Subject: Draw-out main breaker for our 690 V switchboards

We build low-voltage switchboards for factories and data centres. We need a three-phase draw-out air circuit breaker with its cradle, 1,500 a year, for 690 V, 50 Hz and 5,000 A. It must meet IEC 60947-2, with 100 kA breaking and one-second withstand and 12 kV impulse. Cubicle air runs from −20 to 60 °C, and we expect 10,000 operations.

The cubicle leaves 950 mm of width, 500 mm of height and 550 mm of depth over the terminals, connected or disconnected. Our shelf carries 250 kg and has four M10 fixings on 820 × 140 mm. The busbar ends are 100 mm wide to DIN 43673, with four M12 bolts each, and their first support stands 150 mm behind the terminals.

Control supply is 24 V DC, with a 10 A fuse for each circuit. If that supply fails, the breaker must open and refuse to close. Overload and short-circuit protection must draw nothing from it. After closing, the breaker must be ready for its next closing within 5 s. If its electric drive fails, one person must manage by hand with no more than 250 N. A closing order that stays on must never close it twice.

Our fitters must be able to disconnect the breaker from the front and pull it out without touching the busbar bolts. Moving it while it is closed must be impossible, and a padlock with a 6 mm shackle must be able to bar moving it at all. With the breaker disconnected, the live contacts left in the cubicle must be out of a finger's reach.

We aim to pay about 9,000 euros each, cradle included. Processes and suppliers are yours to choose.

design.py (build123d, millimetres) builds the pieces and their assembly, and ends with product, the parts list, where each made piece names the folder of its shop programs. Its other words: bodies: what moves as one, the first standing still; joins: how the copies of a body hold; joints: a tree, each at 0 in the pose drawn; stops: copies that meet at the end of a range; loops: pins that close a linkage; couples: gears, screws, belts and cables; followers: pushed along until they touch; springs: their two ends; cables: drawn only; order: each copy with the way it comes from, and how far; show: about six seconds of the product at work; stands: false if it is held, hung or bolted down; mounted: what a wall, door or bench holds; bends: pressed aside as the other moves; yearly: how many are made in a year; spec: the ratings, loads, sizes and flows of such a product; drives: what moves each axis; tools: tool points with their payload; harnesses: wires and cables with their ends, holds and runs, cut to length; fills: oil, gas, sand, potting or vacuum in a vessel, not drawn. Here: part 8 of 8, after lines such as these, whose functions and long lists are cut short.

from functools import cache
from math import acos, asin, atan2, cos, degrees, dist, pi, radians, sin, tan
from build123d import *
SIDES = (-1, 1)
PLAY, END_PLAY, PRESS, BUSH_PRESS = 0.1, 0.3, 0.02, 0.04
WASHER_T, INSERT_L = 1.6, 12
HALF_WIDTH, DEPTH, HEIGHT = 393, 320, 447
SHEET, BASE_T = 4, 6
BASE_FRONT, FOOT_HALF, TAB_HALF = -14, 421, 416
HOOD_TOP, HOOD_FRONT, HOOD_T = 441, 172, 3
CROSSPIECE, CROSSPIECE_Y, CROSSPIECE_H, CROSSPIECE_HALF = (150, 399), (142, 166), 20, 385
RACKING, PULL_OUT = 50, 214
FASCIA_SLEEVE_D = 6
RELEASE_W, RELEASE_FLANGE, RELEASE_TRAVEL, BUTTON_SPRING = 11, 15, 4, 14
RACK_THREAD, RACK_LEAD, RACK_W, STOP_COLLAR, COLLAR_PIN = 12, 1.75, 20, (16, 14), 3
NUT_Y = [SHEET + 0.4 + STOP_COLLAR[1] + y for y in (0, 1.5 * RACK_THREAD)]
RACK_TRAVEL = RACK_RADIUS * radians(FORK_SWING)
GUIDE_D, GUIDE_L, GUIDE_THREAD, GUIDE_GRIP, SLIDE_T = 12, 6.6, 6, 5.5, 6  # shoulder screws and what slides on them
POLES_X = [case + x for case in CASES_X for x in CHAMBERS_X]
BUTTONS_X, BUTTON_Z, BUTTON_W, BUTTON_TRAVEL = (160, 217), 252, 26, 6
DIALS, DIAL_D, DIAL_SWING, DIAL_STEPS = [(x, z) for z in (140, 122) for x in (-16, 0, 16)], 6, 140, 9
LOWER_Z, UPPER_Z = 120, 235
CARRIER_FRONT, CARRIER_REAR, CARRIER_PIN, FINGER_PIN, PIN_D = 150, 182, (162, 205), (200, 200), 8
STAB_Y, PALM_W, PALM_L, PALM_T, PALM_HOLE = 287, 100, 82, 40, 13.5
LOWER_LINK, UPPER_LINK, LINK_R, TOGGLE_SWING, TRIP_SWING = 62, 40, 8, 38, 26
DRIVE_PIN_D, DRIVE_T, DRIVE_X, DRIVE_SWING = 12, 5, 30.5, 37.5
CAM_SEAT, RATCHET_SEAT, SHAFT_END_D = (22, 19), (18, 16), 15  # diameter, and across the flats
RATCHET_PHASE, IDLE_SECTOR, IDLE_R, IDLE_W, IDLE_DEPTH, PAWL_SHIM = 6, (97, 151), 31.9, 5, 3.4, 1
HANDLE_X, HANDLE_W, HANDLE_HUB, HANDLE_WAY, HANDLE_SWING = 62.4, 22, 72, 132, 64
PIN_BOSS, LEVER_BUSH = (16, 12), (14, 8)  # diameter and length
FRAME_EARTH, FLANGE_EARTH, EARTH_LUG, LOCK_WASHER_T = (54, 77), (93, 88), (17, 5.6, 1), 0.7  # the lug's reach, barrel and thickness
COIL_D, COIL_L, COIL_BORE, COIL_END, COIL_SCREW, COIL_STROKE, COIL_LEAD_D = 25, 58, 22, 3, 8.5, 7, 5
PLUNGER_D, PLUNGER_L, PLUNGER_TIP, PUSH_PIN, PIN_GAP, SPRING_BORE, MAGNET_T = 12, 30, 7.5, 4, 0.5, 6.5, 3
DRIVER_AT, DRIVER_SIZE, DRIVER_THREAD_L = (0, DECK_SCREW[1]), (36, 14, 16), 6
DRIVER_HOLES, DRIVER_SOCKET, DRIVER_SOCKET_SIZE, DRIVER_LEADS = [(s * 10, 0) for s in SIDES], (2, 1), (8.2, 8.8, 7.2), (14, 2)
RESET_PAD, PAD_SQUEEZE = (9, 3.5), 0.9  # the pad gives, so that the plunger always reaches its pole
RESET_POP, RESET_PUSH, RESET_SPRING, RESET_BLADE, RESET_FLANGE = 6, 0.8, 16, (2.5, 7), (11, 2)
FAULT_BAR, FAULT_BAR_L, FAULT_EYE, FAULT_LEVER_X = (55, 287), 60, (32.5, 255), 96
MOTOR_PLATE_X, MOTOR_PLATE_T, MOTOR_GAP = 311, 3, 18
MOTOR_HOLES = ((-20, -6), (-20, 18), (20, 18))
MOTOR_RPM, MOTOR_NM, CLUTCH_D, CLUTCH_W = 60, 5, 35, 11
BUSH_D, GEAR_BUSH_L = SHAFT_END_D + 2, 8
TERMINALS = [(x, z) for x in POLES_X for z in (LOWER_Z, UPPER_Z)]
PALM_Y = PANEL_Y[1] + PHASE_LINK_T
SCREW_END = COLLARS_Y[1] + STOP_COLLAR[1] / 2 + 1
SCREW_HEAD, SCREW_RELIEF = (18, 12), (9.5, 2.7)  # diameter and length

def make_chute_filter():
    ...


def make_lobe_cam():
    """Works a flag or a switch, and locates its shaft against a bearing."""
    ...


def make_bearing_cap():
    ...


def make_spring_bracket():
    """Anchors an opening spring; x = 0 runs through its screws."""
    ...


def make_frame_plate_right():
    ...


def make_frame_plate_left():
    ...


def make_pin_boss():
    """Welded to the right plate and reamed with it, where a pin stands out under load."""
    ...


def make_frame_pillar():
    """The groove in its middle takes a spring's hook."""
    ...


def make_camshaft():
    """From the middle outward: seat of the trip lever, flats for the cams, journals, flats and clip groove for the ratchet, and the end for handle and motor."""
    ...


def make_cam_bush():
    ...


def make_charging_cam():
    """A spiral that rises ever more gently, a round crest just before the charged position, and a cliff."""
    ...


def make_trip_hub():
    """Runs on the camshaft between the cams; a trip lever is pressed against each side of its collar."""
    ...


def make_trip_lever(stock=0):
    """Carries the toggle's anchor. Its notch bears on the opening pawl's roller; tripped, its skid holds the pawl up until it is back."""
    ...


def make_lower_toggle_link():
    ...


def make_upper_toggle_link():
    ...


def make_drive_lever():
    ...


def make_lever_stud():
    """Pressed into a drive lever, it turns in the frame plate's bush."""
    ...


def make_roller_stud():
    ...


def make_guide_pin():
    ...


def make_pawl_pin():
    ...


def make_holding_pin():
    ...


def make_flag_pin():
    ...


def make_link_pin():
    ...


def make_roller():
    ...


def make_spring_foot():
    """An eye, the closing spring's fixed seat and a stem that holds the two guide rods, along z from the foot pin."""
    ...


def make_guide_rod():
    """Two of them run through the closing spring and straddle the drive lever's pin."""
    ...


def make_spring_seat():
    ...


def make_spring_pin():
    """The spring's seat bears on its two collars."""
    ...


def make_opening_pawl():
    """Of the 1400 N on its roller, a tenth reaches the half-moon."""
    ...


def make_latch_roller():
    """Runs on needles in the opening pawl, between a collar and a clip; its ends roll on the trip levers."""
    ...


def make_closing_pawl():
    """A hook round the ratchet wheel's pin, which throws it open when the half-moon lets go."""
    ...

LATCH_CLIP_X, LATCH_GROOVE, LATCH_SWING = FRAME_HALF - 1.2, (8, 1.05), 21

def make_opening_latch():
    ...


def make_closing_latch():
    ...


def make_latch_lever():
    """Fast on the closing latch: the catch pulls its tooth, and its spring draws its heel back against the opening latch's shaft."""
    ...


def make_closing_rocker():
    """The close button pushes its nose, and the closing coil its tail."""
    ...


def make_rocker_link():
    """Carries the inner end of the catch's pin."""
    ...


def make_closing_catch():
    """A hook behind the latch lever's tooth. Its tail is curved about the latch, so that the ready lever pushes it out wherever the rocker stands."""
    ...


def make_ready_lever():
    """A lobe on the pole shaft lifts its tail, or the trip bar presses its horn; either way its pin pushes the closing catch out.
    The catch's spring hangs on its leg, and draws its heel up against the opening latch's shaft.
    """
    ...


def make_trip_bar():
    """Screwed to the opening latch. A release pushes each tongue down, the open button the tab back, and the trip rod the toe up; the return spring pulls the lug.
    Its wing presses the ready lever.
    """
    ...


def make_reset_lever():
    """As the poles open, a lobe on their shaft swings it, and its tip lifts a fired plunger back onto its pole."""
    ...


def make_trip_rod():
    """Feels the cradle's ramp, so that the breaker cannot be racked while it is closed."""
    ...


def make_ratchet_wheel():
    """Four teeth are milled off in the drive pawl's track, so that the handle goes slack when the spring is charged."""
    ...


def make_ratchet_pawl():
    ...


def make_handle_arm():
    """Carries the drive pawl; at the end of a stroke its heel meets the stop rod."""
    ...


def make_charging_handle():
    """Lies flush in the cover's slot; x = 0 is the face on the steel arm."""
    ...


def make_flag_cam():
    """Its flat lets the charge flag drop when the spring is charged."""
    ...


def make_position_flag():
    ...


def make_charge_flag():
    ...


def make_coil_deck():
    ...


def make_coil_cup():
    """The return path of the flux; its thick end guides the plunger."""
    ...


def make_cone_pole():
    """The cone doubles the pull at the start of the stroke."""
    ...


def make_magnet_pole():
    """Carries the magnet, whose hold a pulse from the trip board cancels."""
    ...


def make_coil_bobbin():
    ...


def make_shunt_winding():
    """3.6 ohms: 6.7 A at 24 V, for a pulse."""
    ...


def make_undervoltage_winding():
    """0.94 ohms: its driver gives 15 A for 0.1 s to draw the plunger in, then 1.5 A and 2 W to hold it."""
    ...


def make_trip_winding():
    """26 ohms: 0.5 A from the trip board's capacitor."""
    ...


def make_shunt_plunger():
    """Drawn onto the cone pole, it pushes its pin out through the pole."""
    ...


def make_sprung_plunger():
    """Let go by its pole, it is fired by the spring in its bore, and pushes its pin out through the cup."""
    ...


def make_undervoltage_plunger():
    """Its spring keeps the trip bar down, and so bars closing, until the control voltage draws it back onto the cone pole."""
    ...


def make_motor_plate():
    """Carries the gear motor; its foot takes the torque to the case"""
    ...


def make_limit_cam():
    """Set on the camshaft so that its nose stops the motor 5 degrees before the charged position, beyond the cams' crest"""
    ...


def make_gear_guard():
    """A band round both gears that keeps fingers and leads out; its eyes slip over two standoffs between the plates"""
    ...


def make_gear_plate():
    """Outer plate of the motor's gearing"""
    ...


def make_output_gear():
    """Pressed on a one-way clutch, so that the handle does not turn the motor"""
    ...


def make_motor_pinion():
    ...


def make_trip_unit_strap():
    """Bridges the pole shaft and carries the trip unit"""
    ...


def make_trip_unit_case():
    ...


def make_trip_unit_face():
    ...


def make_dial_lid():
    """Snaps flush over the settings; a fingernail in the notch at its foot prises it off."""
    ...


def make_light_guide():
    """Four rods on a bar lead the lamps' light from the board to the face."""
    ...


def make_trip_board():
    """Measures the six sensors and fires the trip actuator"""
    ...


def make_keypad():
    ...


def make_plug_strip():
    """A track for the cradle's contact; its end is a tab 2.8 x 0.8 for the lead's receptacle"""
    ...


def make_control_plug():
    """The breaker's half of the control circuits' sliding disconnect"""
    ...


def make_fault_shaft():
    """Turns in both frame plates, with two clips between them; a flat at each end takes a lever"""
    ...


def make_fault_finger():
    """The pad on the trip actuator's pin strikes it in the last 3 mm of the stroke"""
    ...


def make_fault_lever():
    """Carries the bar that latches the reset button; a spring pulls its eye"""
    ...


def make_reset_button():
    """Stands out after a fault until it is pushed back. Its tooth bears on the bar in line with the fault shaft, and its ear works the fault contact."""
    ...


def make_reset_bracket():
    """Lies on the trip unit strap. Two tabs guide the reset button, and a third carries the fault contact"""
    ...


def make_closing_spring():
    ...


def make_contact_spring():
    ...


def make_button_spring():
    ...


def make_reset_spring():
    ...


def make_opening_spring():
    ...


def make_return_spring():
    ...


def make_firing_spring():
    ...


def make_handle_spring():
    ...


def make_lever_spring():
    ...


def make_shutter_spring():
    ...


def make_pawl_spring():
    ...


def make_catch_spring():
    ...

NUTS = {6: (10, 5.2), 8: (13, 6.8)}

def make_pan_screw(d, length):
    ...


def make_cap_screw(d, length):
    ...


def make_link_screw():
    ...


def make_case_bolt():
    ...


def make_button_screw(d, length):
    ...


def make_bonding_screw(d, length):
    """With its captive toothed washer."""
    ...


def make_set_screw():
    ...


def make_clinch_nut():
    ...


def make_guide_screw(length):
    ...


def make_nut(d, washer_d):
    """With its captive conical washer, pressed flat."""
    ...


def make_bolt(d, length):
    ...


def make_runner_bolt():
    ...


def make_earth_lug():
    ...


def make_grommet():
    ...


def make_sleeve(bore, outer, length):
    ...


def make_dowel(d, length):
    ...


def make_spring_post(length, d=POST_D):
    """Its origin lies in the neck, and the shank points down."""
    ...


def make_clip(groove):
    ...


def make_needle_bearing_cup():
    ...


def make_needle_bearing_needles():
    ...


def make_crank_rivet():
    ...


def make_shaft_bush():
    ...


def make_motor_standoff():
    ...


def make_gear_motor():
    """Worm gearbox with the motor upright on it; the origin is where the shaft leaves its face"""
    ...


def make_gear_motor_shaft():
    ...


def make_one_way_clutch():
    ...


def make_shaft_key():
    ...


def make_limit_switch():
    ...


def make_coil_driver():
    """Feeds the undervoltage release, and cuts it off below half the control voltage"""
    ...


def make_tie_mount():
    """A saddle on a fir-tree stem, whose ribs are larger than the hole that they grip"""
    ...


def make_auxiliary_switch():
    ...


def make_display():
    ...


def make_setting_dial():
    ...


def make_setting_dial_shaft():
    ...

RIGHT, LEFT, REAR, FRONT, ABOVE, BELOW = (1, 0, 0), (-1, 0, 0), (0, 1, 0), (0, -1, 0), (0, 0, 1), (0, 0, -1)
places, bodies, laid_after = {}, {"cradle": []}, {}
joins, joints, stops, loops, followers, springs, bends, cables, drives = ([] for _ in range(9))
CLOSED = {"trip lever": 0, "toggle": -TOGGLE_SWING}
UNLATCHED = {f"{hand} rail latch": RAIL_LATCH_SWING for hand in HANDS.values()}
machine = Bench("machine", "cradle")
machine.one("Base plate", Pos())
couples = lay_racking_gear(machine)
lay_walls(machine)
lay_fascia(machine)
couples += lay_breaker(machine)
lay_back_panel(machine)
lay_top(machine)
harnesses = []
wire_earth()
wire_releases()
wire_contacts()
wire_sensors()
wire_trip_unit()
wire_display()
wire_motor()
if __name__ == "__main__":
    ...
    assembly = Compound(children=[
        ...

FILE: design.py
        *[place * make_lobe_cam() for place in places["Lobe cam"]],  # Lobe cam
        *[place * make_bearing_cap() for place in places["Bearing cap"]],  # Bearing cap
        *[place * make_spring_bracket() for place in places["Spring bracket"]],  # Spring bracket
        *[place * make_frame_plate_left() for place in places["Frame plate left"]],  # Frame plate left
        *[place * make_frame_plate_right() for place in places["Frame plate right"]],  # Frame plate right
        *[place * make_pin_boss() for place in places["Pin boss"]],  # Pin boss

        *[place * make_frame_pillar() for place in places["Frame pillar"]],  # Frame pillar
        *[place * make_camshaft() for place in places["Camshaft"]],  # Camshaft
        *[place * make_cam_bush() for place in places["Cam bush"]],  # Cam bush
        *[place * make_charging_cam() for place in places["Charging cam"]],  # Charging cam
        *[place * make_trip_hub() for place in places["Trip hub"]],  # Trip hub
        *[place * make_trip_lever() for place in places["Trip lever"]],  # Trip lever
        *[place * make_lower_toggle_link() for place in places["Lower toggle link"]],  # Lower toggle link
        *[place * make_upper_toggle_link() for place in places["Upper toggle link"]],  # Upper toggle link
        *[place * make_drive_lever() for place in places["Drive lever"]],  # Drive lever
        *[place * make_lever_stud() for place in places["Lever stud"]],  # Lever stud
        *[place * make_roller_stud() for place in places["Roller stud"]],  # Roller stud
        *[place * make_guide_pin() for place in places["Guide pin"]],  # Guide pin
        *[place * make_pawl_pin() for place in places["Pawl pin"]],  # Pawl pin
        *[place * make_holding_pin() for place in places["Holding pin"]],  # Holding pin
        *[place * make_flag_pin() for place in places["Flag pin"]],  # Flag pin
        *[place * make_link_pin() for place in places["Link pin"]],  # Link pin
        *[place * make_roller() for place in places["Roller"]],  # Roller
        *[place * make_spring_foot() for place in places["Spring foot"]],  # Spring foot
        *[place * make_guide_rod() for place in places["Guide rod"]],  # Guide rod
        *[place * make_spring_seat() for place in places["Spring seat"]],  # Spring seat
        *[place * make_spring_pin() for place in places["Spring pin"]],  # Spring pin
        *[place * make_opening_pawl() for place in places["Opening pawl"]],  # Opening pawl
        *[place * make_latch_roller() for place in places["Latch roller"]],  # Latch roller
        *[place * make_closing_pawl() for place in places["Closing pawl"]],  # Closing pawl
        *[place * make_opening_latch() for place in places["Opening latch"]],  # Opening latch
        *[place * make_closing_latch() for place in places["Closing latch"]],  # Closing latch
        *[place * make_latch_lever() for place in places["Latch lever"]],  # Latch lever
        *[place * make_closing_rocker() for place in places["Closing rocker"]],  # Closing rocker
        *[place * make_rocker_link() for place in places["Rocker link"]],  # Rocker link
        *[place * make_closing_catch() for place in places["Closing catch"]],  # Closing catch
        *[place * make_ready_lever() for place in places["Ready lever"]],  # Ready lever
        *[place * make_trip_bar() for place in places["Trip bar"]],  # Trip bar
        *[place * make_reset_lever() for place in places["Reset lever"]],  # Reset lever
        *[place * make_trip_rod() for place in places["Trip rod"]],  # Trip rod
        *[place * make_ratchet_wheel() for place in places["Ratchet wheel"]],  # Ratchet wheel
        *[place * make_ratchet_pawl() for place in places["Ratchet pawl"]],  # Ratchet pawl
        *[place * make_handle_arm() for place in places["Handle arm"]],  # Handle arm
        *[place * make_charging_handle() for place in places["Charging handle"]],  # Charging handle
        *[place * make_flag_cam() for place in places["Flag cam"]],  # Flag cam
        *[place * make_position_flag() for place in places["Position flag"]],  # Position flag
        *[place * make_charge_flag() for place in places["Charge flag"]],  # Charge flag
        *[place * make_coil_deck() for place in places["Coil deck"]],  # Coil deck
        *[place * make_coil_cup() for place in places["Coil cup"]],  # Coil cup
        *[place * make_cone_pole() for place in places["Cone pole"]],  # Cone pole
        *[place * make_magnet_pole() for place in places["Magnet pole"]],  # Magnet pole
        *[place * make_coil_bobbin() for place in places["Coil bobbin"]],  # Coil bobbin
        *[place * make_shunt_winding() for place in places["Shunt winding"]],  # Shunt winding
        *[place * make_undervoltage_winding() for place in places["Undervoltage winding"]],  # Undervoltage winding
        *[place * make_trip_winding() for place in places["Trip winding"]],  # Trip winding
        *[place * make_shunt_plunger() for place in places["Shunt plunger"]],  # Shunt plunger
        *[place * make_sprung_plunger() for place in places["Sprung plunger"]],  # Sprung plunger
        *[place * make_undervoltage_plunger() for place in places["Undervoltage plunger"]],  # Undervoltage plunger
        *[place * make_motor_plate() for place in places["Motor plate"]],  # Motor plate
        *[place * make_gear_plate() for place in places["Gear plate"]],  # Gear plate
        *[place * make_limit_cam() for place in places["Limit cam"]],  # Limit cam
        *[place * make_gear_guard() for place in places["Gear guard"]],  # Gear guard
        *[place * make_output_gear() for place in places["Output gear"]],  # Output gear
        *[place * make_motor_pinion() for place in places["Motor pinion"]],  # Motor pinion
        *[place * make_trip_unit_strap() for place in places["Trip unit strap"]],  # Trip unit strap
        *[place * make_trip_unit_case() for place in places["Trip unit case"]],  # Trip unit case
        *[place * make_trip_unit_face() for place in places["Trip unit face"]],  # Trip unit face
        *[place * make_dial_lid() for place in places["Dial lid"]],  # Dial lid
        *[place * make_light_guide() for place in places["Light guide"]],  # Light guide
        *[place * make_trip_board() for place in places["Trip board"]],  # Trip board
        *[place * make_keypad() for place in places["Keypad"]],  # Keypad
        *[place * make_plug_strip() for place in places["Plug strip"]],  # Plug strip
        *[place * make_control_plug() for place in places["Control plug"]],  # Control plug
        *[place * make_fault_shaft() for place in places["Fault shaft"]],  # Fault shaft
        *[place * make_fault_finger() for place in places["Fault finger"]],  # Fault finger
        *[place * make_fault_lever() for place in places["Fault lever"]],  # Fault lever
        *[place * make_reset_button() for place in places["Reset button"]],  # Reset button
        *[place * make_reset_bracket() for place in places["Reset bracket"]],  # Reset bracket
        *[place * make_reset_spring() for place in places["Reset spring"]],  # Reset spring
        *[place * make_closing_spring() for place in places["Closing spring"]],  # Closing spring
        *[place * make_contact_spring() for place in places["Contact spring"]],  # Contact spring
        *[place * make_button_spring() for place in places["Button spring"]],  # Button spring
        *[place * make_opening_spring() for place in places["Opening spring"]],  # Opening spring
        *[place * make_return_spring() for place in places["Return spring"]],  # Return spring
        *[place * make_firing_spring() for place in places["Firing spring"]],  # Firing spring
        *[place * make_handle_spring() for place in places["Handle spring"]],  # Handle spring
        *[place * make_lever_spring() for place in places["Lever spring"]],  # Lever spring
        *[place * make_shutter_spring() for place in places["Shutter spring"]],  # Shutter spring
        *[place * make_pawl_spring() for place in places["Pawl spring"]],  # Pawl spring
        *[place * make_catch_spring() for place in places["Catch spring"]],  # Catch spring
        *[place * make_guide_screw(GUIDE_GRIP) for place in places["Guide screw"]],  # Guide screw
        *[place * make_guide_screw(SHEET) for place in places["Wall guide screw"]],  # Wall guide screw
        *[place * make_link_screw() for place in places["Link screw"]],  # Link screw
        *[place * make_case_bolt() for place in places["Case bolt"]],  # Case bolt
        *[place * make_runner_bolt() for place in places["Serrated bolt M6x12"]],  # Serrated bolt M6x12
        *[place * make_spring_post(10) for place in places["Spring post 4x10"]],  # Spring post 4x10
        *[place * make_spring_post(14) for place in places["Spring post 4x14"]],  # Spring post 4x14
        *[place * make_spring_post(20) for place in places["Spring post 4x20"]],  # Spring post 4x20
        *[place * make_spring_post(22) for place in places["Spring post 4x22"]],  # Spring post 4x22
        *[place * make_spring_post(28) for place in places["Spring post 4x28"]],  # Spring post 4x28
        *[place * make_spring_post(20, PIN_D) for place in places["Spring post 8x20"]],  # Spring post 8x20
        *[place * make_dowel(4, 12) for place in places["Grooved pin 4x12"]],  # Grooved pin 4x12
        *[place * make_dowel(COLLAR_PIN, STOP_COLLAR[0]) for place in places["Collar pin"]],  # Collar pin
        *[place * make_shaft_bush() for place in places["Shaft bush"]],  # Shaft bush
        *[place * make_sleeve(6, 8, INSERT_L) for place in places["Insert M6"]],  # Insert M6
        *[place * make_sleeve(6.4, 11, WASHER_T) for place in places["Small washer M6"]],  # Small washer M6
        *[place * make_sleeve(4.3, 10, SHEET - HOOD_T) for place in places["Contact washer"]],  # Contact washer
        *[place * make_earth_lug() for place in places["Earth lug"]],  # Earth lug
        *[place * make_grommet() for place in places["Grommet"]],  # Grommet
        *[place * make_tie_mount() for place in places["Tie mount"]],  # Tie mount
        *[place * make_needle_bearing_cup() for place in places["Needle bearing cup"]],  # Needle bearing cup
        *[place * make_needle_bearing_needles() for place in places["Needle bearing needles"]],  # Needle bearing needles
        *[place * make_sleeve(DRIVE_PIN_D + PLAY / 2, *LEVER_BUSH) for place in places["Bush 12x8"]],  # Bush 12x8
        *[place * make_sleeve(SHAFT_END_D + PLAY, BUSH_D, GEAR_BUSH_L) for place in places["Bush 15x8"]],  # Bush 15x8
        *[place * make_sleeve(SHAFT_END_D + PLAY, BUSH_D + 2 * PRESS, 20) for place in places["Bush 15x20"]],  # Bush 15x20
        *[place * make_sleeve(PUSH_PIN, *RESET_PAD) for place in places["Reset pad"]],  # Reset pad
        *[place * make_sleeve(4.3, FASCIA_SLEEVE_D, SHEET) for place in places["Sleeve 4x4"]],  # Sleeve 4x4
        *[place * make_sleeve(4.3, 8, HOOD_FRONT - CROSSPIECE_Y[1]) for place in places["Sleeve 4x6"]],  # Sleeve 4x6
        *[place * make_sleeve(8.1, 14, PAWL_SHIM) for place in places["Shim 8x1"]],  # Shim 8x1
        *[place * make_sleeve(8.2, 12, 3) for place in places["Sleeve 8x3"]],  # Sleeve 8x3
        *[place * make_sleeve(8.2, 12, 7) for place in places["Sleeve 8x7"]],  # Sleeve 8x7
        *[place * make_sleeve(8.2, 12, 11) for place in places["Sleeve 8x11"]],  # Sleeve 8x11
        *[place * make_sleeve(8.2, 12, 30) for place in places["Sleeve 8x30"]],  # Sleeve 8x30
        *[place * make_sleeve(10.2, 14, 25) for place in places["Sleeve 10x25"]],  # Sleeve 10x25
        *[place * make_chute_filter() for place in places["Chute filter"]],  # Chute filter
        *[place * make_motor_standoff() for place in places["Motor standoff"]],  # Motor standoff
        *[place * make_one_way_clutch() for place in places["One-way clutch"]],  # One-way clutch
        *[place * make_shaft_key() for place in places["Shaft key"]],  # Shaft key
        *[place * make_gear_motor() for place in places["Gear motor"]],  # Gear motor
        *[place * make_gear_motor_shaft() for place in places["Gear motor shaft"]],  # Gear motor shaft
        *[place * make_dowel(PUSH_PIN, 80) for place in places["Push pin 4x80"]],  # Push pin 4x80
        *[place * make_dowel(PUSH_PIN, 90) for place in places["Push pin 4x90"]],  # Push pin 4x90
        *[place * make_sleeve(SPRING_BORE, PLUNGER_D, MAGNET_T) for place in places["Ring magnet"]],  # Ring magnet
        *[place * make_coil_driver() for place in places["Coil driver"]],  # Coil driver
        *[place * make_auxiliary_switch() for place in places["Auxiliary switch"]],  # Auxiliary switch
        *[place * make_dowel(6, 25) for place in places["Auxiliary switch plunger"]],  # Auxiliary switch plunger
        *[place * make_limit_switch() for place in places["Limit switch"]],  # Limit switch
        *[place * make_dowel(2.5, 5) for place in places["Limit switch plunger"]],  # Limit switch plunger
        *[place * make_limit_switch() for place in places["Fault switch"]],  # Fault switch
        *[place * make_dowel(2.5, 5) for place in places["Fault switch plunger"]],  # Fault switch plunger
        *[place * make_display() for place in places["Display"]],  # Display
        *[place * make_setting_dial() for place in places["Setting dial"]],  # Setting dial
        *[place * make_setting_dial_shaft() for place in places["Setting dial shaft"]],  # Setting dial shaft
        *[place * make_button_screw(6, 8) for place in places["Screw M6x8"]],  # Screw M6x8
        *[place * make_button_screw(6, 8) for place in places["Thread lock screw M6x8"]],  # Thread lock screw M6x8
        *[place * make_button_screw(6, 10) for place in places["Screw M6x10"]],  # Screw M6x10
        *[place * make_button_screw(6, 12) for place in places["Thread lock screw M6x12"]],  # Thread lock screw M6x12
        *[place * make_button_screw(4, 8) for place in places["Thread lock screw M4x8"]],  # Thread lock screw M4x8
        *[place * make_pan_screw(3, 8) for place in places["Thread lock screw M3x8"]],  # Thread lock screw M3x8
        *[place * make_bonding_screw(6, 6) for place in places["Earth screw"]],  # Earth screw
        *[place * make_bonding_screw(4, 6) for place in places["Bonding screw M4x6"]],  # Bonding screw M4x6
        *[place * make_bonding_screw(4, 35) for place in places["Bonding screw M4x35"]],  # Bonding screw M4x35
        *[place * make_set_screw() for place in places["Set screw"]],  # Set screw
        *[place * make_clinch_nut() for place in places["Clinch nut"]],  # Clinch nut
        *[place * make_button_screw(4, 8) for place in places["Screw M4x8"]],  # Screw M4x8
        *[place * make_cap_screw(6, 45) for place in places["Screw M6x45"]],  # Screw M6x45
        *[place * make_cap_screw(8, 25) for place in places["Screw M8x25"]],  # Screw M8x25
        *[place * make_pan_screw(4, 8) for place in places["Fascia screw"]],  # Fascia screw
        *[place * make_pan_screw(4, 8) for place in places["Grip screw"]],  # Grip screw
        *[place * make_pan_screw(6, 70) for place in places["Cover screw"]],  # Cover screw
        *[place * make_pan_screw(2.9, 6.5) for place in places["Screw 2.9x6.5"]],  # Screw 2.9x6.5
        *[place * make_pan_screw(2.9, 9.5) for place in places["Screw 2.9x9.5"]],  # Screw 2.9x9.5
        *[place * make_pan_screw(2.9, 13) for place in places["Screw 2.9x13"]],  # Screw 2.9x13
        *[place * make_pan_screw(4.2, 13) for place in places["Screw 4.2x13"]],  # Screw 4.2x13
        *[place * make_pan_screw(4.2, 16) for place in places["Screw 4.2x16"]],  # Screw 4.2x16
        *[place * make_pan_screw(4.8, 13) for place in places["Screw 4.8x13"]],  # Screw 4.8x13
        *[place * make_pan_screw(4.8, 16) for place in places["Screw 4.8x16"]],  # Screw 4.8x16
        *[place * make_pan_screw(6.3, 16) for place in places["Screw 6.3x16"]],  # Screw 6.3x16
        *[place * make_pan_screw(6.3, 25) for place in places["Screw 6.3x25"]],  # Screw 6.3x25
        *[place * make_bolt(8, 55) for place in places["Bolt M8x55"]],  # Bolt M8x55
        *[place * make_sleeve(8.4, 16, WASHER_T) for place in places["Washer M8"]],  # Washer M8
        *[place * make_nut(6, 11) for place in places["Nut M6"]],  # Nut M6
        *[place * make_nut(8, 16) for place in places["Nut M8"]],  # Nut M8
        *[place * make_dowel(4, 14) for place in places["Pin 4x14"]],  # Pin 4x14
        *[place * make_dowel(4, 8) for place in places["Pin 4x8"]],  # Pin 4x8
        *[place * make_dowel(4, 18) for place in places["Pin 4x18"]],  # Pin 4x18
        *[place * make_dowel(4, FAULT_BAR_L) for place in places["Pin 4x60"]],  # Pin 4x60
        *[place * make_dowel(4, 80) for place in places["Pin 4x80"]],  # Pin 4x80
        *[place * make_dowel(8, 14) for place in places["Hardened pin 8x14"]],  # Hardened pin 8x14
        *[place * make_dowel(8, 24) for place in places["Hardened pin 8x24"]],  # Hardened pin 8x24
        *[place * make_dowel(8, 80) for place in places["Hardened pin 8x80"]],  # Hardened pin 8x80
        *[place * make_dowel(8, 120) for place in places["Hardened pin 8x120"]],  # Hardened pin 8x120
        *[place * make_dowel(10, 80) for place in places["Hardened pin 10x80"]],  # Hardened pin 10x80
        *[place * make_dowel(12, 70) for place in places["Hardened pin 12x70"]],  # Hardened pin 12x70
        *[place * make_dowel(8, 80) for place in places["Pin 8x80"]],  # Pin 8x80
        *[place * make_dowel(10, 22) for place in places["Pin 10x22"]],  # Pin 10x22
        *[place * make_dowel(12, 28) for place in places["Pin 12x28"]],  # Pin 12x28
        *[place * make_clip(3.2) for place in places["Clip 3.2"]],  # Clip 3.2
        *[place * make_clip(6) for place in places["Clip 6"]],  # Clip 6
        *[place * make_clip(8) for place in places["Clip 8"]],  # Clip 8
        *[place * make_clip(12) for place in places["Clip 12"]],  # Clip 12
        *[place * make_clip(15) for place in places["Clip 15"]],  # Clip 15
        *[place * make_crank_rivet() for place in places["Crank rivet"]],  # Crank rivet
    ])

YELLOW_ZINC, ZINC, BLACKENED, SILVER, NICKEL = "#cbc887 zinc steel", "zinc steel", "blackened steel", "silver", "nickel"
SLATE, LIGHT_GREY, CASE_GREY, BLACK, WHITE = "#3c5c66 plastic", "#c0cdc3 plastic", "#a9ada6 plastic", "#15242a plastic", "#dde3df plastic"
GEAR_MOTOR = f"worm gear motor 24 V 90 W short duty, {MOTOR_RPM} rpm, {MOTOR_NM} N m, shaft 10 mm, with leads 1 mm2"
RED = "#e0393f plastic"
HK0810 = "drawn cup needle bearing HK0810, 8 x 12 x 10"
MICROSWITCH = "subminiature microswitch 20 x 10 x 6.4, pin plunger, 10 A 250 V, tabs 2.8 x 0.5"
SETTING_DIAL = f"rotary potentiometer 9 mm, 10 k linear, {DIAL_STEPS} detents, slotted shaft"
AUXILIARY_SWITCH = "plunger switch block, 4 changeover contacts 10 A 250 V, with leads 1 mm2"


def made(folder, material, finish, **more):
    return {"folder": folder, "material": material, "finish": finish, **more}


def unit(name, material, finish, grams, **more):
    return {"bought": name, "material": material, "finish": finish, "grams": grams, **more}


def thread(d, start, end, male=False):
    return {"male": male, "d": d, "pitch": {3: 0.5, 4: 0.7, 6: 1, 8: 1.25, 12: RACK_LEAD}[d], "from": start, "to": end}


def hardened_pin(d, length):
    return unit(f"hardened dowel pin ISO 8734 {d} m6 x {length}", "steel", "steel", round(0.0062 * d * d * length, 1))


def guide_screw(length):
    return unit(f"low-head shoulder screw 12 x 6.6, M6 x {length}, with thread lock patch", "steel", ZINC, 14, threads=[thread(GUIDE_THREAD, (0, 0, 0), (0, 0, -length), male=True)])


def bonding_screw(d, length, grams):
    return unit(f"button head screw M{d}x{length} with captive toothed lock washer", "steel", ZINC, grams, threads=[thread(d, (0, 0, 0), (0, 0, LOCK_WASHER_T - length), male=True)])


def washer_nut(d, grams):
    return unit(f"hexagon nut M{d} with captive conical lock washer", "steel", ZINC, grams, threads=[thread(d, (0, 0, WASHER_T), (0, 0, WASHER_T + NUTS[d][1]))])


PIECES = {
    "Base plate": made("base_plate", "mild steel S235", YELLOW_ZINC),
    "Side wall left": made("side_wall_left", "mild steel S235", YELLOW_ZINC),
    "Side wall right": made("side_wall_right", "mild steel S235", YELLOW_ZINC),
    "Front beam": made("front_beam", "mild steel S235", YELLOW_ZINC),
    "Shaft bracket left": made("shaft_bracket_left", "mild steel S235", YELLOW_ZINC),
    "Shaft bracket right": made("shaft_bracket_right", "mild steel S235", YELLOW_ZINC),
    "Back panel": made("back_panel", "SMC", CASE_GREY),
    "Panel channel": made("panel_channel", "mild steel S235", YELLOW_ZINC),
    "Earth strap": made("earth_strap", "copper ETP", "steel"),  # tinned
    "Rear terminal": made("rear_terminal", "copper ETP", SILVER),
    "Outer phase link": made("outer_phase_link", "copper ETP", SILVER),
    "Middle phase link": made("middle_phase_link", "copper ETP", SILVER),
    "Cluster jaw": made("cluster_jaw", "copper ETP", SILVER),
    "Cluster spring": made("cluster_spring", "stainless spring steel 301", "steel", flexible=True),
    "Cluster cage": made("cluster_cage", "PA6-GF30 V0", BLACK),
    "Shutter": made("shutter", "GPO-3 laminate", "#a8402e plastic"),
    "Shutter lifter": made("shutter_lifter", "mild steel S235", ZINC),
    "Slide plate": made("slide_plate", "structural steel S355", ZINC),
    "Rail": made("rail", "structural steel S355", ZINC),
    "Rail latch": made("rail_latch", "structural steel S355", BLACKENED),
    "Rail grip": made("rail_grip", "PA6-GF30 V0", BLACK),
    "Cross shaft": made("cross_shaft", "structural steel S355", YELLOW_ZINC),
    "Racking cam": made("racking_cam", "structural steel S355", YELLOW_ZINC),
    "Slide fork": made("slide_fork", "structural steel S355", YELLOW_ZINC),
    "Racking pinion": made("racking_pinion", "alloy steel 42CrMo4", YELLOW_ZINC),
    "Rack": made("rack", "alloy steel 42CrMo4", BLACKENED, threads=[thread(RACK_THREAD, (0, 0, 0), (0, NUT_Y[1] - NUT_Y[0], 0))]),
    "Racking screw": made("racking_screw", "alloy steel 42CrMo4", BLACKENED, threads=[thread(RACK_THREAD, (0, 0, -SHEET - SCREW_RELIEF[1]), (0, 0, -SCREW_END), male=True)]),
    "Stop collar": made("stop_collar", "steel C45", BLACKENED, threads=[thread(RACK_THREAD, *[(0, 0, s * STOP_COLLAR[1] / 2) for s in SIDES])]),
    "Racking fascia": made("racking_fascia", "PC V0", SLATE),
    "Position indicator": made("position_indicator", "PA6-GF30 V0", WHITE),
    "Release button": made("release_button", "PC V0", BLACK),
    "Lock bar": made("lock_bar", "mild steel S235", ZINC),
    "Socket blade": made("socket_blade", "steel DC01", ZINC),
    "Padlock tab": made("padlock_tab", "mild steel S235", BLACKENED),
    "Trip ramp": made("trip_ramp", "mild steel S235", YELLOW_ZINC),
    "Earth leaf": made("earth_leaf", "phosphor bronze", SILVER, flexible=True),
    "Crank holder": made("crank_holder", "mild steel S235", YELLOW_ZINC),
    "Crank grip": made("crank_grip", "PA6-GF30 V0", BLACK),
    "Crank arm": made("crank_arm", "alloy steel 42CrMo4", ZINC),
    "Crank key": made("crank_key", "steel C45", ZINC),
    "Hood cheek left": made("hood_cheek_left", "PC V0", LIGHT_GREY),
    "Hood cheek right": made("hood_cheek_right", "PC V0", LIGHT_GREY),
    "Hood": made("hood", "steel DC01", "#bcc6bf paint"),
    "Crosspiece": made("crosspiece", "aluminium 6063-T6", "dark grey paint"),
    "Control contact": made("control_contact", "phosphor bronze", SILVER, flexible=True),
    "Wire clamp": made("wire_clamp", "stainless spring steel 301", "steel", flexible=True),
    "Terminal block": made("terminal_block", "PC V0", LIGHT_GREY),
    "Terminal blank": made("terminal_blank", "PC V0", LIGHT_GREY),
    "Terminal shield": made("terminal_shield", "PC V0", LIGHT_GREY),
    "Middle case": made("middle_case", "SMC", CASE_GREY),
    "Rear case": made("rear_case", "SMC", CASE_GREY),
    "Case spacer": made("case_spacer", "mild steel S235", ZINC),
    "Joint resin": made("joint_resin", "cast polyurethane", "#b58a48 plastic"),
    "Support flange": made("support_flange", "structural steel S355", ZINC),
    "Plain cover": made("plain_cover", "PC V0", SLATE),
    "Control cover": made("control_cover", "PC V0", SLATE),
    "Cover sleeve": made("cover_sleeve", "mild steel S235", ZINC),
    "Open button": made("open_button", "PC V0", RED),
    "Close button": made("close_button", "PC V0", BLACK),
    "Upper pad": made("upper_pad", "copper ETP", SILVER),
    "Lower pad": made("lower_pad", "copper ETP", SILVER),
    "Braid ferrule": made("braid_ferrule", "copper ETP", "copper"),
    "Fixed contact": made("fixed_contact", "silver contact AgNi", SILVER),
    "Arc runner": made("arc_runner", "steel DC01", NICKEL),
    "Contact carrier": made("contact_carrier", "BMC", BLACK),
    "Opening buffer": made("opening_buffer", "rubber PU", "black rubber"),
    "Carrier leg": made("carrier_leg", "stainless steel 304", "steel"),
    "Carrier journal": made("carrier_journal", "G10 laminate", "#b9c48a plastic"),
    "Contact finger": made("contact_finger", "copper ETP", SILVER),
    "Moving contact": made("moving_contact", "silver contact AgNi", SILVER),
    "Gas seal": made("gas_seal", "PA6-GF30 V0", WHITE),
    "Pole link": made("pole_link", "G10 laminate", "#b9c48a plastic"),
    "Sensor housing": made("sensor_housing", "PBT-GF30 V0", BLACK),
    "Sensor lid": made("sensor_lid", "PBT-GF30 V0", BLACK),
    "Sensor core": made("sensor_core", "nickel-iron strip", "steel"),
    "Sensor winding": made("sensor_winding", "copper winding", "copper"),
    "Coil former": made("coil_former", "PBT-GF30 V0", BLACK),
    "Measuring coil": made("measuring_coil", "copper winding", "copper"),
    "Chute box": made("chute_box", "BMC", CASE_GREY),
    "Arc plate": made("arc_plate", "steel DC01", NICKEL),
    "Arc horn": made("arc_horn", "steel DC01", NICKEL),
    "Chute lid": made("chute_lid", "BMC", "#cfc8c0 plastic"),
    "Pole shaft": made("pole_shaft", "structural steel S355", YELLOW_ZINC),
    "Pole crank": made("pole_crank", "structural steel S355", YELLOW_ZINC),
    "Spring crank": made("spring_crank", "structural steel S355", YELLOW_ZINC),
    "Lobe cam": made("lobe_cam", "mild steel S235", YELLOW_ZINC),
    "Bearing cap": made("bearing_cap", "sintered bronze", "bronze"),
    "Spring bracket": made("spring_bracket", "structural steel S355", YELLOW_ZINC),
    "Frame plate left": made("frame_plate_left", "structural steel S355", YELLOW_ZINC),
    "Frame plate right": made("frame_plate_right", "structural steel S355", YELLOW_ZINC),
    "Pin boss": made("pin_boss", "structural steel S355", YELLOW_ZINC),
    "Frame pillar": made("frame_pillar", "free-cutting steel 11SMnPb30", ZINC),
    "Camshaft": made("camshaft", "alloy steel 42CrMo4", BLACKENED),
    "Cam bush": made("cam_bush", "phosphor bronze", "bronze"),
    "Charging cam": made("charging_cam", "case-hardening steel 16MnCr5", BLACKENED),
    "Trip hub": made("trip_hub", "phosphor bronze", "bronze"),
    "Trip lever": made("trip_lever", "alloy steel 42CrMo4", BLACKENED),
    "Lower toggle link": made("lower_toggle_link", "alloy steel 42CrMo4", BLACKENED),
    "Upper toggle link": made("upper_toggle_link", "alloy steel 42CrMo4", BLACKENED),
    "Drive lever": made("drive_lever", "alloy steel 42CrMo4", BLACKENED),
    "Lever stud": made("lever_stud", "alloy steel 42CrMo4", BLACKENED),
    "Roller stud": made("roller_stud", "alloy steel 42CrMo4", BLACKENED),
    "Guide pin": made("guide_pin", "alloy steel 42CrMo4", BLACKENED),
    "Pawl pin": made("pawl_pin", "alloy steel 42CrMo4", BLACKENED),
    "Holding pin": made("holding_pin", "alloy steel 42CrMo4", BLACKENED),
    "Flag pin": made("flag_pin", "alloy steel 42CrMo4", BLACKENED),
    "Link pin": made("link_pin", "alloy steel 42CrMo4", BLACKENED),
    "Roller": made("roller", "bearing steel 100Cr6", "steel"),
    "Spring foot": made("spring_foot", "free-cutting steel 11SMnPb30", ZINC),
    "Guide rod": made("guide_rod", "steel C45", BLACKENED),
    "Spring seat": made("spring_seat", "structural steel S355", ZINC),
    "Spring pin": made("spring_pin", "alloy steel 42CrMo4", BLACKENED),
    "Opening pawl": made("opening_pawl", "case-hardening steel 16MnCr5", BLACKENED),
    "Latch roller": made("latch_roller", "bearing steel 100Cr6", "steel"),
    "Closing pawl": made("closing_pawl", "case-hardening steel 16MnCr5", BLACKENED),
    "Opening latch": made("opening_latch", "alloy steel 42CrMo4", BLACKENED),
    "Closing latch": made("closing_latch", "alloy steel 42CrMo4", BLACKENED),
    "Latch lever": made("latch_lever", "structural steel S355", ZINC),
    "Closing rocker": made("closing_rocker", "structural steel S355", BLACKENED),
    "Rocker link": made("rocker_link", "structural steel S355", BLACKENED),
    "Closing catch": made("closing_catch", "case-hardening steel 16MnCr5", BLACKENED),
    "Ready lever": made("ready_lever", "structural steel S355", BLACKENED),
    "Trip bar": made("trip_bar", "structural steel S355", ZINC),
    "Reset lever": made("reset_lever", "structural steel S355", BLACKENED),
    "Trip rod": made("trip_rod", "mild steel S235", ZINC),
    "Ratchet wheel": made("ratchet_wheel", "case-hardening steel 16MnCr5", BLACKENED),
    "Ratchet pawl": made("ratchet_pawl", "case-hardening steel 16MnCr5", BLACKENED),
    "Handle arm": made("handle_arm", "structural steel S355", BLACKENED),
    "Charging handle": made("charging_handle", "PA6-GF30 V0", BLACK),
    "Flag cam": made("flag_cam", "sintered steel", "steel"),
    "Position flag": made("position_flag", "PC V0", WHITE),
    "Charge flag": made("charge_flag", "PC V0", WHITE),
    "Coil deck": made("coil_deck", "mild steel S235", YELLOW_ZINC),
    "Coil cup": made("coil_cup", "free-cutting steel 11SMnPb30", NICKEL),
    "Cone pole": made("cone_pole", "free-cutting steel 11SMnPb30", NICKEL),
    "Magnet pole": made("magnet_pole", "free-cutting steel 11SMnPb30", NICKEL),
    "Coil bobbin": made("coil_bobbin", "PBT-GF30 V0", BLACK),
    "Shunt winding": made("shunt_winding", "copper winding", "copper"),
    "Undervoltage winding": made("undervoltage_winding", "copper winding", "copper"),
    "Trip winding": made("trip_winding", "copper winding", "copper"),
    "Shunt plunger": made("shunt_plunger", "free-cutting steel 11SMnPb30", NICKEL),
    "Sprung plunger": made("sprung_plunger", "free-cutting steel 11SMnPb30", NICKEL),
    "Undervoltage plunger": made("undervoltage_plunger", "free-cutting steel 11SMnPb30", NICKEL),
    "Motor plate": made("motor_plate", "mild steel S235", YELLOW_ZINC),
    "Gear plate": made("gear_plate", "mild steel S235", YELLOW_ZINC),
    "Limit cam": made("limit_cam", "mild steel S235", ZINC),
    "Gear guard": made("gear_guard", "PA6-GF30 V0", BLACK),
    "Output gear": made("output_gear", "case-hardening steel 16MnCr5", "steel"),
    "Motor pinion": made("motor_pinion", "alloy steel 42CrMo4", "steel"),
    "Trip unit strap": made("trip_unit_strap", "steel DC01", YELLOW_ZINC),
    "Trip unit case": made("trip_unit_case", "PC V0", LIGHT_GREY),
    "Trip unit face": made("trip_unit_face", "PC V0", LIGHT_GREY),
    "Dial lid": made("dial_lid", "PC V0", LIGHT_GREY),
    "Light guide": made("light_guide", "PC", "clear"),
    "Trip board": made("trip_board", "FR4", "green plastic"),
    "Keypad": made("keypad", "silicone", "#2f4a50 plastic"),
    "Plug strip": made("plug_strip", "brass C260", SILVER),
    "Control plug": made("control_plug", "PA6-GF30 V0", BLACK),
    "Fault shaft": made("fault_shaft", "free-cutting steel 11SMnPb30", ZINC),
    "Fault finger": made("fault_finger", "mild steel S235", ZINC),
    "Fault lever": made("fault_lever", "mild steel S235", ZINC),
    "Reset button": made("reset_button", "PC V0", RED),
    "Reset bracket": made("reset_bracket", "steel DC01", YELLOW_ZINC),
    "Reset spring": made("reset_spring", "spring steel", "steel"),
    "Closing spring": made("closing_spring", "spring steel", "steel"),
    "Contact spring": made("contact_spring", "spring steel", "steel"),
    "Button spring": made("button_spring", "spring steel", "steel"),
    "Opening spring": made("opening_spring", "spring steel", "steel"),
    "Return spring": made("return_spring", "stainless steel 304", "steel"),
    "Firing spring": made("firing_spring", "spring steel", "steel"),
    "Handle spring": made("handle_spring", "spring steel", "steel"),
    "Lever spring": made("lever_spring", "spring steel", "steel"),
    "Shutter spring": made("shutter_spring", "spring steel", "steel"),
    "Pawl spring": made("pawl_spring", "spring steel", "steel"),
    "Catch spring": made("catch_spring", "spring steel", "steel"),
    "Guide screw": guide_screw(GUIDE_GRIP),
    "Wall guide screw": guide_screw(SHEET),  # ends flush in the wall with four threads; its shoulder takes the load
    "Link screw": unit("socket head cap screw M6x20 with captive conical washer", "steel", ZINC, 7, threads=[thread(6, (0, 0, 0), (0, 0, -19), male=True)]),
    "Case bolt": unit("socket head cap screw M6x100 with captive plain washer, ISO 10644", "steel", ZINC, 25, threads=[thread(6, (0, 0, WASHER_T - 76), (0, 0, WASHER_T - 100), male=True)]),
    "Serrated bolt M6x12": unit("hex flange bolt M6 x 12 with locking teeth, class 8.8, DIN 6921", "steel", ZINC, 7.5, threads=[thread(6, (0, 0, -2), (0, 0, -12), male=True)]),
    "Spring post 4x10": unit("grooved pin with neck DIN 1469 4 x 10", "steel", ZINC, 0.9),
    "Spring post 4x14": unit("grooved pin with neck DIN 1469 4 x 14", "steel", ZINC, 1.3),
    "Spring post 4x20": unit("grooved pin with neck DIN 1469 4 x 20", "steel", ZINC, 1.9),
    "Spring post 4x22": unit("grooved pin with neck DIN 1469 4 x 22", "steel", ZINC, 2.1),
    "Spring post 4x28": unit("grooved pin with neck DIN 1469 4 x 28", "steel", ZINC, 2.7),
    "Spring post 8x20": unit("grooved pin with neck DIN 1469 8 x 20", "steel", ZINC, 7),
    "Grooved pin 4x12": unit("grooved pin ISO 8741 4 x 12", "steel", ZINC, 1.2),
    "Collar pin": unit("coiled spring pin ISO 8750 3 x 16", "steel", BLACKENED, 0.6),
    "Shaft bush": unit("flanged plain bush 16 x 20 x 6", "bronze", "bronze", 9),
    "Insert M6": unit("knurled press-in insert for thermosets M6 x 12", "brass", "brass", 2, threads=[thread(6, (0, 0, 0), (0, 0, INSERT_L))]),
    "Small washer M6": unit("plain washer, small series, 6.4 x 11 x 1.6", "steel", ZINC, 0.8),
    "Contact washer": unit("toothed contact washer 4.3 x 10 x 1", "steel", ZINC, 0.5),
    "Earth lug": unit("bare ring terminal M6 for 6 mm2", "copper", "steel", 2),
    "Grommet": unit("push-in rubber grommet for a 16 mm hole, 16 x 12, 4 mm panel", "rubber", "black rubber", 1, flexible=True),
    "Tie mount": unit("push-in fir-tree cable tie mount for a 5 mm blind hole", "PA6", WHITE, 0.5),
    "Needle bearing cup": unit(HK0810, "case-hardened sheet steel", "bright steel", 1.65),
    "Needle bearing needles": unit(HK0810, "bearing steel 100Cr6 needles in a steel cage", "bright steel", 1.35),
    "Bush 12x8": unit("wrapped plain bush 12 x 14 x 8, PTFE lined", "bronze", "bronze", 2.5),
    "Bush 15x8": unit("wrapped plain bush 15 x 17 x 8, PTFE lined", "bronze", "bronze", 3),
    "Bush 15x20": unit("wrapped plain bush 15 x 17 x 20, PTFE lined", "bronze", "bronze", 8),
    "Reset pad": unit("polyurethane washer 4 x 9 x 3.5, 90 Shore A", "rubber PU", "black rubber", 0.2),
    "Sleeve 4x4": unit("spacer sleeve 4.3 x 6 x 4", "steel", ZINC, 0.4),
    "Sleeve 4x6": unit("spacer sleeve 4.3 x 8 x 6", "steel", ZINC, 1.7),
    "Shim 8x1": unit("shim ring DIN 988 8 x 14 x 1", "steel", "steel", 0.8),
    "Sleeve 8x3": unit("spacer sleeve 8.2 x 12 x 3", "steel", ZINC, 1.4),
    "Sleeve 8x7": unit("spacer sleeve 8.2 x 12 x 7", "steel", ZINC, 3),
    "Sleeve 8x11": unit("spacer sleeve 8.2 x 12 x 11", "steel", ZINC, 5),
    "Sleeve 8x30": unit("spacer sleeve 8.2 x 12 x 30", "steel", ZINC, 14),
    "Sleeve 10x25": unit("spacer sleeve 10.2 x 14 x 25", "steel", ZINC, 14),
    "Chute filter": unit("ceramic foam filter 83 x 96 x 14.5, 20 ppi", "alumina ceramic", WHITE, 60),  # it lies on the arc plates, and must not bridge them
    "Motor standoff": unit("hexagon standoff M4 x 18", "steel", ZINC, 4, threads=[thread(4, (0, 0, 0), (0, 0, MOTOR_GAP))]),
    "One-way clutch": unit("sprag freewheel 15 x 35 x 11, 17 N m", "steel", "steel", 60),

    "Shaft key": unit("parallel key DIN 6885-3 A 5 x 3 x 10", "steel", "steel", 1),
    "Gear motor": unit(GEAR_MOTOR, "steel", "dark grey paint", 950, threads=[thread(4, (0, *p), (-10, *p)) for p in MOTOR_HOLES]),
    "Gear motor shaft": unit(GEAR_MOTOR, "steel", "steel", 18),
    "Ring magnet": unit("ring magnet NdFeB N42SH 12 x 6.5 x 3", "magnet NdFeB", NICKEL, 1.8),
    "Coil driver": unit("potted peak-and-hold solenoid driver 24 V, 15 A for 0.1 s, then 1.5 A, on above 19 V, off below 12 V, input leads 1 mm2, output JST VH 2", "PBT", "black plastic", 14,
                        threads=[thread(3, (*p, 0), (*p, DRIVER_THREAD_L)) for p in DRIVER_HOLES]),
    "Auxiliary switch": unit(AUXILIARY_SWITCH, "PBT", BLACK, 140),
    "Auxiliary switch plunger": unit(AUXILIARY_SWITCH, "PBT", "red plastic", 1),
    "Limit switch": unit(MICROSWITCH, "PBT", BLACK, 2),
    "Limit switch plunger": unit(MICROSWITCH, "PBT", "red plastic", 0.1),
    "Fault switch": unit(MICROSWITCH, "PBT", BLACK, 2),
    "Fault switch plunger": unit(MICROSWITCH, "PBT", "red plastic", 0.1),
    "Display": unit("segment LCD glass 45 x 42 with 4-way flexible tail of 1 mm pitch, 3.3 V", "glass", "#47625f plastic", 12),
    "Setting dial": unit(SETTING_DIAL, "steel", "steel", 2),
    "Setting dial shaft": unit(SETTING_DIAL, "PBT", LIGHT_GREY, 0.4),
    "Screw M6x8": {"bought": "ISO7380 M6x8"},
    "Screw M6x10": {"bought": "ISO7380 M6x10"},
    "Thread lock screw M6x12": {"bought": "ISO7380 M6x12"},  # these four come with a locking patch, DIN 267-28, as every closing shakes them
    "Thread lock screw M6x8": {"bought": "ISO7380 M6x8"},
    "Thread lock screw M4x8": {"bought": "ISO7380 M4x8"},
    "Thread lock screw M3x8": {"bought": "ISO7045 M3x8"},
    "Earth screw": bonding_screw(6, 6, 3),
    "Bonding screw M4x6": bonding_screw(4, 6, 1.2),
    "Bonding screw M4x35": bonding_screw(4, 35, 3.6),
    "Set screw": {"bought": "ISO4026 M5x6"},
    "Clinch nut": {"bought": "CLINCH M4"},
    "Screw M4x8": {"bought": "ISO7380 M4x8"},
    "Screw M6x45": {"bought": "ISO4762 M6x45"},
    "Screw M8x25": {"bought": "ISO4762 M8x25"},
    "Fascia screw": {"bought": "ISO7045 M4x8"},
    "Grip screw": {"bought": "ISO7045 M4x8"},
    "Cover screw": {"bought": "ISO7045 M6x70"},
    "Screw 2.9x6.5": {"bought": "TAPPING 2.9x6.5"},
    "Screw 2.9x9.5": {"bought": "TAPPING 2.9x9.5"},
    "Screw 2.9x13": {"bought": "TAPPING 2.9x13"},
    "Screw 4.2x13": {"bought": "TAPPING 4.2x13"},
    "Screw 4.2x16": {"bought": "TAPPING 4.2x16"},
    "Screw 4.8x13": {"bought": "TAPPING 4.8x13"},
    "Screw 4.8x16": {"bought": "TAPPING 4.8x16"},
    "Screw 6.3x16": {"bought": "TAPPING 6.3x16"},
    "Screw 6.3x25": {"bought": "TAPPING 6.3x25"},
    "Bolt M8x55": {"bought": "ISO4017 M8x55"},
    "Washer M8": {"bought": "ISO7089 M8"},
    "Nut M6": washer_nut(6, 3.3),
    "Nut M8": washer_nut(8, 7),
    "Pin 4x8": {"bought": "ISO2338 4x8"},
    "Pin 4x14": {"bought": "ISO2338 4x14"},
    "Pin 4x18": {"bought": "ISO2338 4x18"},
    "Pin 4x60": {"bought": "ISO2338 4x60"},
    "Pin 4x80": {"bought": "ISO2338 4x80"},
    "Hardened pin 8x14": hardened_pin(8, 14),
    "Hardened pin 8x24": hardened_pin(8, 24),
    "Hardened pin 8x80": hardened_pin(8, 80),
    "Hardened pin 8x120": hardened_pin(8, 120),
    "Hardened pin 10x80": hardened_pin(10, 80),
    "Hardened pin 12x70": hardened_pin(12, 70),
    "Pin 8x80": {"bought": "ISO2338 8x80"},
    "Pin 10x22": {"bought": "ISO2338 10x22"},
    "Pin 12x28": {"bought": "ISO2338 12x28"},
    "Push pin 4x80": {"bought": "ISO2338 4x80", "material": "stainless steel"},  # not magnetic
    "Push pin 4x90": {"bought": "ISO2338 4x90", "material": "stainless steel"},
    "Clip 3.2": {"bought": "DIN6799 3.2"},
    "Clip 6": {"bought": "DIN6799 6"},
    "Clip 8": {"bought": "DIN6799 8"},
    "Clip 12": {"bought": "DIN6799 12"},
    "Clip 15": {"bought": "DIN6799 15"},
    "Crank rivet": {"bought": "RIVET 5x13"},
}

product = {
    "name": "Draw-out air circuit breaker",
    "yearly": 1500,
    "pieces": PIECES,
    "bodies": bodies,
    "joins": joins,
    "joints": joints,
    "stops": stops,
    "loops": loops,
    "couples": couples,
    "followers": followers,
    "springs": springs,
    "bends": bends,
    "drives": drives,
    "fills": [{"in": f"Sensor housing-{n + 1}", "of": "polyurethane potting", "litres": 0.025} for n in range(len(POLES_X))],
    # Main circuit, 690 V, 2500 A a pole: upper terminal, cluster, upper pad, contacts, fingers, 16 braids, lower pad, cluster, lower terminal.
    # Control supply, 24 V DC, from the switchboard through the terminal blocks and the sliding contacts to the control plug. No wire crosses a joint.
    # Each accessory has its own leads, with 2.8 receptacles on the plug's tabs, and is changed alone. On 1 mm2, behind a 10 A fuse:
    #   closing and opening coil (6.7 A pulse), and the undervoltage release's driver (9 to 15 A for 0.1 s, then 0.1 A), into which its coil plugs;
    #   gear motor (4 A) by way of the limit switch, which changes over and brakes it when the spring is charged; four auxiliary contacts (10 A).
    # The fault contact, on 1 mm2, takes a 6 A fuse. The trip unit's display supply and its alarm output (0.1 A each), on AWG22, take 2 A fuses.
    # Protection needs no supply: each sensor feeds the trip board by one twisted pair and informs it by another; two leads fire the trip actuator (18 V, 0.5 A pulse).
    # The switchboard feeds both pulse coils through auxiliary contacts. The closing catch passes one closing for each order, and none while closed, tripped or without control voltage.
    # Earth: a green-yellow lead of 4 mm2 bonds the mechanism to the right support flange, which the cradle's earth leaf wipes; straps bond the hood and the panel's channels to the right wall.
    "harnesses": harnesses,
    "cables": cables,  # the poles' bare braids, brazed at both ends
    "order": machine.steps,
    "show": [
        {"move": {"close button": BUTTON_TRAVEL, "closing coil": COIL_STROKE}, "seconds": 0.3},
        {"move": {"camshaft": 18, **CLOSED}, "seconds": 0.3},
        {"move": {"camshaft": 45}, "seconds": 0.2},
        {"move": {"close button": 0, "closing coil": 0, "handle": HANDLE_SWING, "camshaft": 105}, "seconds": 0.6},
        {"move": {"handle": 0}, "seconds": 0.4},
        {"move": {"camshaft": 360}, "seconds": 0.7},
        {"move": {"open button": BUTTON_TRAVEL, "opening coil": COIL_STROKE, "trip actuator": COIL_STROKE}, "seconds": 0.3},
        {"move": {"reset button": RESET_POP}, "seconds": 0.1},
        {"move": {**CLOSED, "trip lever": 3, "trip actuator": 0}, "seconds": 0.1},
        {"move": {**CLOSED, "trip lever": TRIP_SWING}, "seconds": 0.2},
        {"move": {"trip lever": 0, "toggle": 0}, "seconds": 0.3},
        {"move": {"open button": 0, "opening coil": 0, "release button": RELEASE_TRAVEL}, "seconds": 0.3},
        {"move": {"rack": RACK_TRAVEL}, "seconds": 1.2},
        {"move": {"release button": 0, **UNLATCHED}, "seconds": 0.2},
        {"move": {"draw out": PULL_OUT}, "seconds": 1.2},
        {"move": dict.fromkeys(UNLATCHED, 0), "seconds": 0.2},
    ],
    "stands": False,
    "mounted": ["Base plate-1"],
    "tools": [{"on": "Rear terminal-3", "at": (POLES_X[0], PALM_Y + PALM_L / 2, UPPER_Z + PALM_T / 2), "payload_kg": 10}],  # the busbars up to their first support
    "spec": {
        "volts": 690, "amps": 5000, "hz": 50, "ka": 100, "bil_kv": 12, "watts_lost": 600, "cooling": "AN", "ip": "IP20",  # this frame's ratings, which only type tests can prove
        "grams": 225000,
        "size": [2 * FOOT_HALF, None, HEIGHT],
        "mates": [[f"Rear terminal-{n + 1}", "bar end 100"] for n in range(len(TERMINALS))],
        "loads": [{"joint": "handle", "newtons": 250}],  # the most that a charging stroke may ask
        "work": [{"drive": f"{button} button", "by": "finger", "out": f"{latch} latch", "travel": LATCH_SWING - 1} for button, latch in (("open", "opening"), ("close", "closing"))],
        "swap": {"pull": FRONT, "grip": "Rail grip-1", "release": "release button", "live": False, "tools": True},
    },
}
